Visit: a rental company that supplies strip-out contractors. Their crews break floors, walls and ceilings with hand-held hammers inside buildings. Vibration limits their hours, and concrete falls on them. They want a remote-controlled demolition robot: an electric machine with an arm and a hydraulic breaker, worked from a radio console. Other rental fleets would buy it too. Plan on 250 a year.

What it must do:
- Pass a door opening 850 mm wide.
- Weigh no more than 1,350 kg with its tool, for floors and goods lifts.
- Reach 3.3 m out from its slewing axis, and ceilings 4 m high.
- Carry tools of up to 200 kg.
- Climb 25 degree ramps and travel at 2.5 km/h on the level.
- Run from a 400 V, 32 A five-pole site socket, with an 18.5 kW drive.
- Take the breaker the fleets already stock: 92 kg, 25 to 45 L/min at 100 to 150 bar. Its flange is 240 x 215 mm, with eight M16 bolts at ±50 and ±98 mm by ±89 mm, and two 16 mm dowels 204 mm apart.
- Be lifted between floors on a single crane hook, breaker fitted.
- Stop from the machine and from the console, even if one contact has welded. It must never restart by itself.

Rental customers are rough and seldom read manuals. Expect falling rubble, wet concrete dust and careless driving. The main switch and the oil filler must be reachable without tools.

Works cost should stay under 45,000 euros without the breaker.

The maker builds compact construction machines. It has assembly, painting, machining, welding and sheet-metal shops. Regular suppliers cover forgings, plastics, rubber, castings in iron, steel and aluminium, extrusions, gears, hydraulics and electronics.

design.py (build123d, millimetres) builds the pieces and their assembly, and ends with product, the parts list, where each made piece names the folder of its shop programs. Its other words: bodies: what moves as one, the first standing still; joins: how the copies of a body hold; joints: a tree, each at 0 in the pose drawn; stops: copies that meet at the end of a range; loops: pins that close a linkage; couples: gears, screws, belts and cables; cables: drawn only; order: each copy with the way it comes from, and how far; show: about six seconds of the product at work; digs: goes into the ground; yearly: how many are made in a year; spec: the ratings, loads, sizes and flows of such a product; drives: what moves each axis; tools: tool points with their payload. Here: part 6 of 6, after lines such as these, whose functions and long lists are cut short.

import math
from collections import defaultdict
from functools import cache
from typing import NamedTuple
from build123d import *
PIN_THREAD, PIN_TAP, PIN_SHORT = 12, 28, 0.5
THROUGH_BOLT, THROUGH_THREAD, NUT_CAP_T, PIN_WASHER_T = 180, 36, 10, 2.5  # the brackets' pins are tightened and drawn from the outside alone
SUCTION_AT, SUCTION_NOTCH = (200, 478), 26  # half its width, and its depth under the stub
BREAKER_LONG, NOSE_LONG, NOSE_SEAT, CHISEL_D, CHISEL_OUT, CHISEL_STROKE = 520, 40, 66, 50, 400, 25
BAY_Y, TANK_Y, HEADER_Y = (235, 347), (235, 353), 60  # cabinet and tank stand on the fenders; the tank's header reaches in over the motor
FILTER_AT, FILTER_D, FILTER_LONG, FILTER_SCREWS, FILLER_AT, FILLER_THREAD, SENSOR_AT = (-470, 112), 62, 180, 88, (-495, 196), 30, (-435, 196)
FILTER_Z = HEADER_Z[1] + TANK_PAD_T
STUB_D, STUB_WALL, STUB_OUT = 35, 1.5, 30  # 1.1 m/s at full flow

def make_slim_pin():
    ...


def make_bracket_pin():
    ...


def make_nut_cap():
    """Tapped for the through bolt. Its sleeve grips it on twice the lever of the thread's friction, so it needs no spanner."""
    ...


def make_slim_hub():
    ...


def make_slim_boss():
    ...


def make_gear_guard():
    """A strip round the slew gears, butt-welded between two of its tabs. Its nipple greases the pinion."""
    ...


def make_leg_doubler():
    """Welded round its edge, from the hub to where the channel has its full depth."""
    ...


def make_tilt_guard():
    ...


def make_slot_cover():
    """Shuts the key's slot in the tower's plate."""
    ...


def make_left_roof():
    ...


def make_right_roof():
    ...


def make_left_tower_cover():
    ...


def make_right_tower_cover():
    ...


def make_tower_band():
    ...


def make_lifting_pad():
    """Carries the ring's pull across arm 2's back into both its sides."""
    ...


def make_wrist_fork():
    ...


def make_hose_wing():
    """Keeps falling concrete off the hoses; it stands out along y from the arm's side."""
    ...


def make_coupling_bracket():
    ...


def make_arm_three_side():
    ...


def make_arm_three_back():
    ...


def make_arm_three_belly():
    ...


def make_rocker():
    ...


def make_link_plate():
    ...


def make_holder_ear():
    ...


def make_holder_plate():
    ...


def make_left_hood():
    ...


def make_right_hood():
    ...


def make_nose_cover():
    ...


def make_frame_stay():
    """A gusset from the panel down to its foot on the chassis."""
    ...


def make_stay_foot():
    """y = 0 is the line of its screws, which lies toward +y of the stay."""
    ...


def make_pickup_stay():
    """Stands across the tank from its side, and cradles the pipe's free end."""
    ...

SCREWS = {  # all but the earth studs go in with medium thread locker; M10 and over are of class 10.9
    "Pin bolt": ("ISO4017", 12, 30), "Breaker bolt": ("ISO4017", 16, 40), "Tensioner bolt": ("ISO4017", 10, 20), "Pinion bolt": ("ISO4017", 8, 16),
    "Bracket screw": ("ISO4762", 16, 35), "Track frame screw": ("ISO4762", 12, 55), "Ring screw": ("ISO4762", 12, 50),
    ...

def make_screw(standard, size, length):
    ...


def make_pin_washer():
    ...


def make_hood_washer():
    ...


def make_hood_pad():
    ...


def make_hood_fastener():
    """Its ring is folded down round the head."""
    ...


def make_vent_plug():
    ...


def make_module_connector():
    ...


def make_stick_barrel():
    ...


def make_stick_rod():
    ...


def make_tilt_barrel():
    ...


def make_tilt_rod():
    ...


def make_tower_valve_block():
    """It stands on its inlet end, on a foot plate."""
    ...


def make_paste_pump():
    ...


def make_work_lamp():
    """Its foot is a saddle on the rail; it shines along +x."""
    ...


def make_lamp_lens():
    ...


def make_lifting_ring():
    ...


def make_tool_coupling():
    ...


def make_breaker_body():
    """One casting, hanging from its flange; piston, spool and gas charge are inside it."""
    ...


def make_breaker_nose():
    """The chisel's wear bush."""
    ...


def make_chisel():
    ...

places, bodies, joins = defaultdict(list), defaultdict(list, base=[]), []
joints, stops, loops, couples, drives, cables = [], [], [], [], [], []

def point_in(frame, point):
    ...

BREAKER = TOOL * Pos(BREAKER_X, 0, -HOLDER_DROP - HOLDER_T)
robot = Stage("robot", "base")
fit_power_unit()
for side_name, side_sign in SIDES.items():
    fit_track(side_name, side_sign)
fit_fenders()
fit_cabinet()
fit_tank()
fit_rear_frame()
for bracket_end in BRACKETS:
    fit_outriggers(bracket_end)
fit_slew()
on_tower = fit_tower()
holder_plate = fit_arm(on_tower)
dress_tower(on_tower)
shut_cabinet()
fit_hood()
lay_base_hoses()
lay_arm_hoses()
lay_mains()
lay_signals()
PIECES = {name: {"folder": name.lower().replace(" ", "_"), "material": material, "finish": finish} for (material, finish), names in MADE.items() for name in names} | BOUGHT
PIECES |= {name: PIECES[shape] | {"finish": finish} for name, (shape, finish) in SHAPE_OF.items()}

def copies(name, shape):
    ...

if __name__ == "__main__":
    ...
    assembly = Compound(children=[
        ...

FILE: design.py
        *copies("Wrist fork", make_wrist_fork()),  # Wrist fork
        *copies("Coupling bracket", make_coupling_bracket()),  # Coupling bracket
        *copies("Hose wing", make_hose_wing()),  # Hose wing
        *copies("Tool coupling", make_tool_coupling()),  # Tool coupling
        *copies("Stick barrel", make_stick_barrel()),  # Stick barrel
        *copies("Stick rod", make_stick_rod()),  # Stick rod
        *copies("Arm three side", make_arm_three_side()),  # Arm three side
        *copies("Arm three back", make_arm_three_back()),  # Arm three back
        *copies("Arm three belly", make_arm_three_belly()),  # Arm three belly
        *copies("Slim hub", make_slim_hub()),  # Slim hub
        *copies("Slim boss", make_slim_boss()),  # Slim boss
        *copies("Tilt barrel", make_tilt_barrel()),  # Tilt barrel
        *copies("Tilt rod", make_tilt_rod()),  # Tilt rod
        *copies("Slim pin", make_slim_pin()),  # Slim pin
        *copies("Tilt guard", make_tilt_guard()),  # Tilt guard
        *copies("Rocker", make_rocker()),  # Rocker
        *copies("Holder plate", make_holder_plate()),  # Holder plate
        *copies("Holder ear", make_holder_ear()),  # Holder ear
        *copies("Link plate", make_link_plate()),  # Link plate
        *copies("Breaker body", make_breaker_body()),  # Breaker body
        *copies("Breaker nose", make_breaker_nose()),  # Breaker nose
        *copies("Chisel", make_chisel()),  # Chisel
        *copies("Breaker bolt", make_screw(*SCREWS["Breaker bolt"])),  # Breaker bolt
        *copies("Tower valve block", make_tower_valve_block()),  # Tower valve block
        *copies("Paste pump", make_paste_pump()),  # Paste pump
        *copies("Right roof", make_right_roof()),  # Right roof
        *copies("Rail screw", make_screw(*SCREWS["Rail screw"])),  # Rail screw
        *copies("Right tower cover", make_right_tower_cover()),  # Right tower cover
        *copies("Work lamp", make_work_lamp()),  # Work lamp
        *copies("Lamp lens", make_lamp_lens()),  # Lamp lens
        *copies("Left roof", make_left_roof()),  # Left roof
        *copies("Left tower cover", make_left_tower_cover()),  # Left tower cover
        *copies("Tower band", make_tower_band()),  # Tower band
        *copies("Hood pad", make_hood_pad()),  # Hood pad
        *copies("Right hood", make_right_hood()),  # Right hood
        *copies("Left hood", make_left_hood()),  # Left hood
        *copies("Nose cover", make_nose_cover()),  # Nose cover
        *copies("Hood washer", make_hood_washer()),  # Hood washer
        *copies("Hood fastener", make_hood_fastener()),  # Hood fastener
        *copies("Leg doubler", make_leg_doubler()),  # Leg doubler
        *copies("Bracket pin", make_bracket_pin()),  # Bracket pin
        *copies("Nut cap", make_nut_cap()),  # Nut cap
        *copies("Pin washer", make_pin_washer()),  # Pin washer
        *copies("Through bolt", make_screw("ISO4017", PIN_THREAD, THROUGH_BOLT)),  # Through bolt
        *copies("Frame stay", make_frame_stay()),  # Frame stay
        *copies("Stay foot", make_stay_foot()),  # Stay foot
        *copies("Pickup stay", make_pickup_stay()),  # Pickup stay
        *copies("Gear guard", make_gear_guard()),  # Gear guard
        *copies("Slot cover", make_slot_cover()),  # Slot cover
        *copies("Lifting pad", make_lifting_pad()),  # Lifting pad
        *copies("Lifting ring", make_lifting_ring()),  # Lifting ring
        *copies("Vent plug", make_vent_plug()),  # Vent plug
        *copies("Module connector", make_module_connector()),  # Module connector
        *copies("Socket screw", make_screw(*SCREWS["Socket screw"])),  # Socket screw
    ])

product = {
    "name": "Remote-controlled demolition robot",
    "yearly": 250,
    "pieces": PIECES,
    "bodies": bodies,
    "joins": joins,
    "joints": joints,
    "stops": stops,
    "loops": loops,
    "couples": couples,
    "drives": drives,
    "tools": [{"on": holder_plate, "at": point_in(BREAKER, (0, 0, 0)), "payload_kg": 200}],
    "cables": cables,
    "order": robot.steps,
    "digs": ["Chisel-1"],
    "show": [
        {"move": {"slew": -30, "arm 1": -22, "arm 2": 30, "arm 3": 10, "tool tilt": -18, "pump": 720}, "seconds": 1.5},
        {"move": {"arm 2": 18, "tool tilt": -6}, "seconds": 0.6},
        *({"move": {"blow": CHISEL_STROKE * (k % 2 == 0)}, "seconds": 0.1} for k in range(8)),
        {"move": {"slew": 45, "arm 1": 30, "arm 2": -15, "arm 3": 30, "tool tilt": 70, "rear right leg": 60, "left track": 180, "right track": 180}, "seconds": 1.8},
        {"move": {"slew": 0, "arm 1": 0, "arm 2": 0, "arm 3": 0, "tool tilt": 0, "rear right leg": 0, "left track": 360, "right track": 360}, "seconds": 1.5},
    ],
    "spec": {
        "grams": 1098000 + 92000,  # the robot and its breaker
        "volts": 400,
        "watts": 18500,
        "flows": [{"of": "hydraulic oil", "bar": 0.3, "in": [*FILTER_AT, FILTER_Z - FILTER_LONG - 20], "out": [SUCTION_AT[0], TANK_Y[0] - STUB_OUT + 4, SUCTION_AT[1]], "bore": 30}],
    },
}
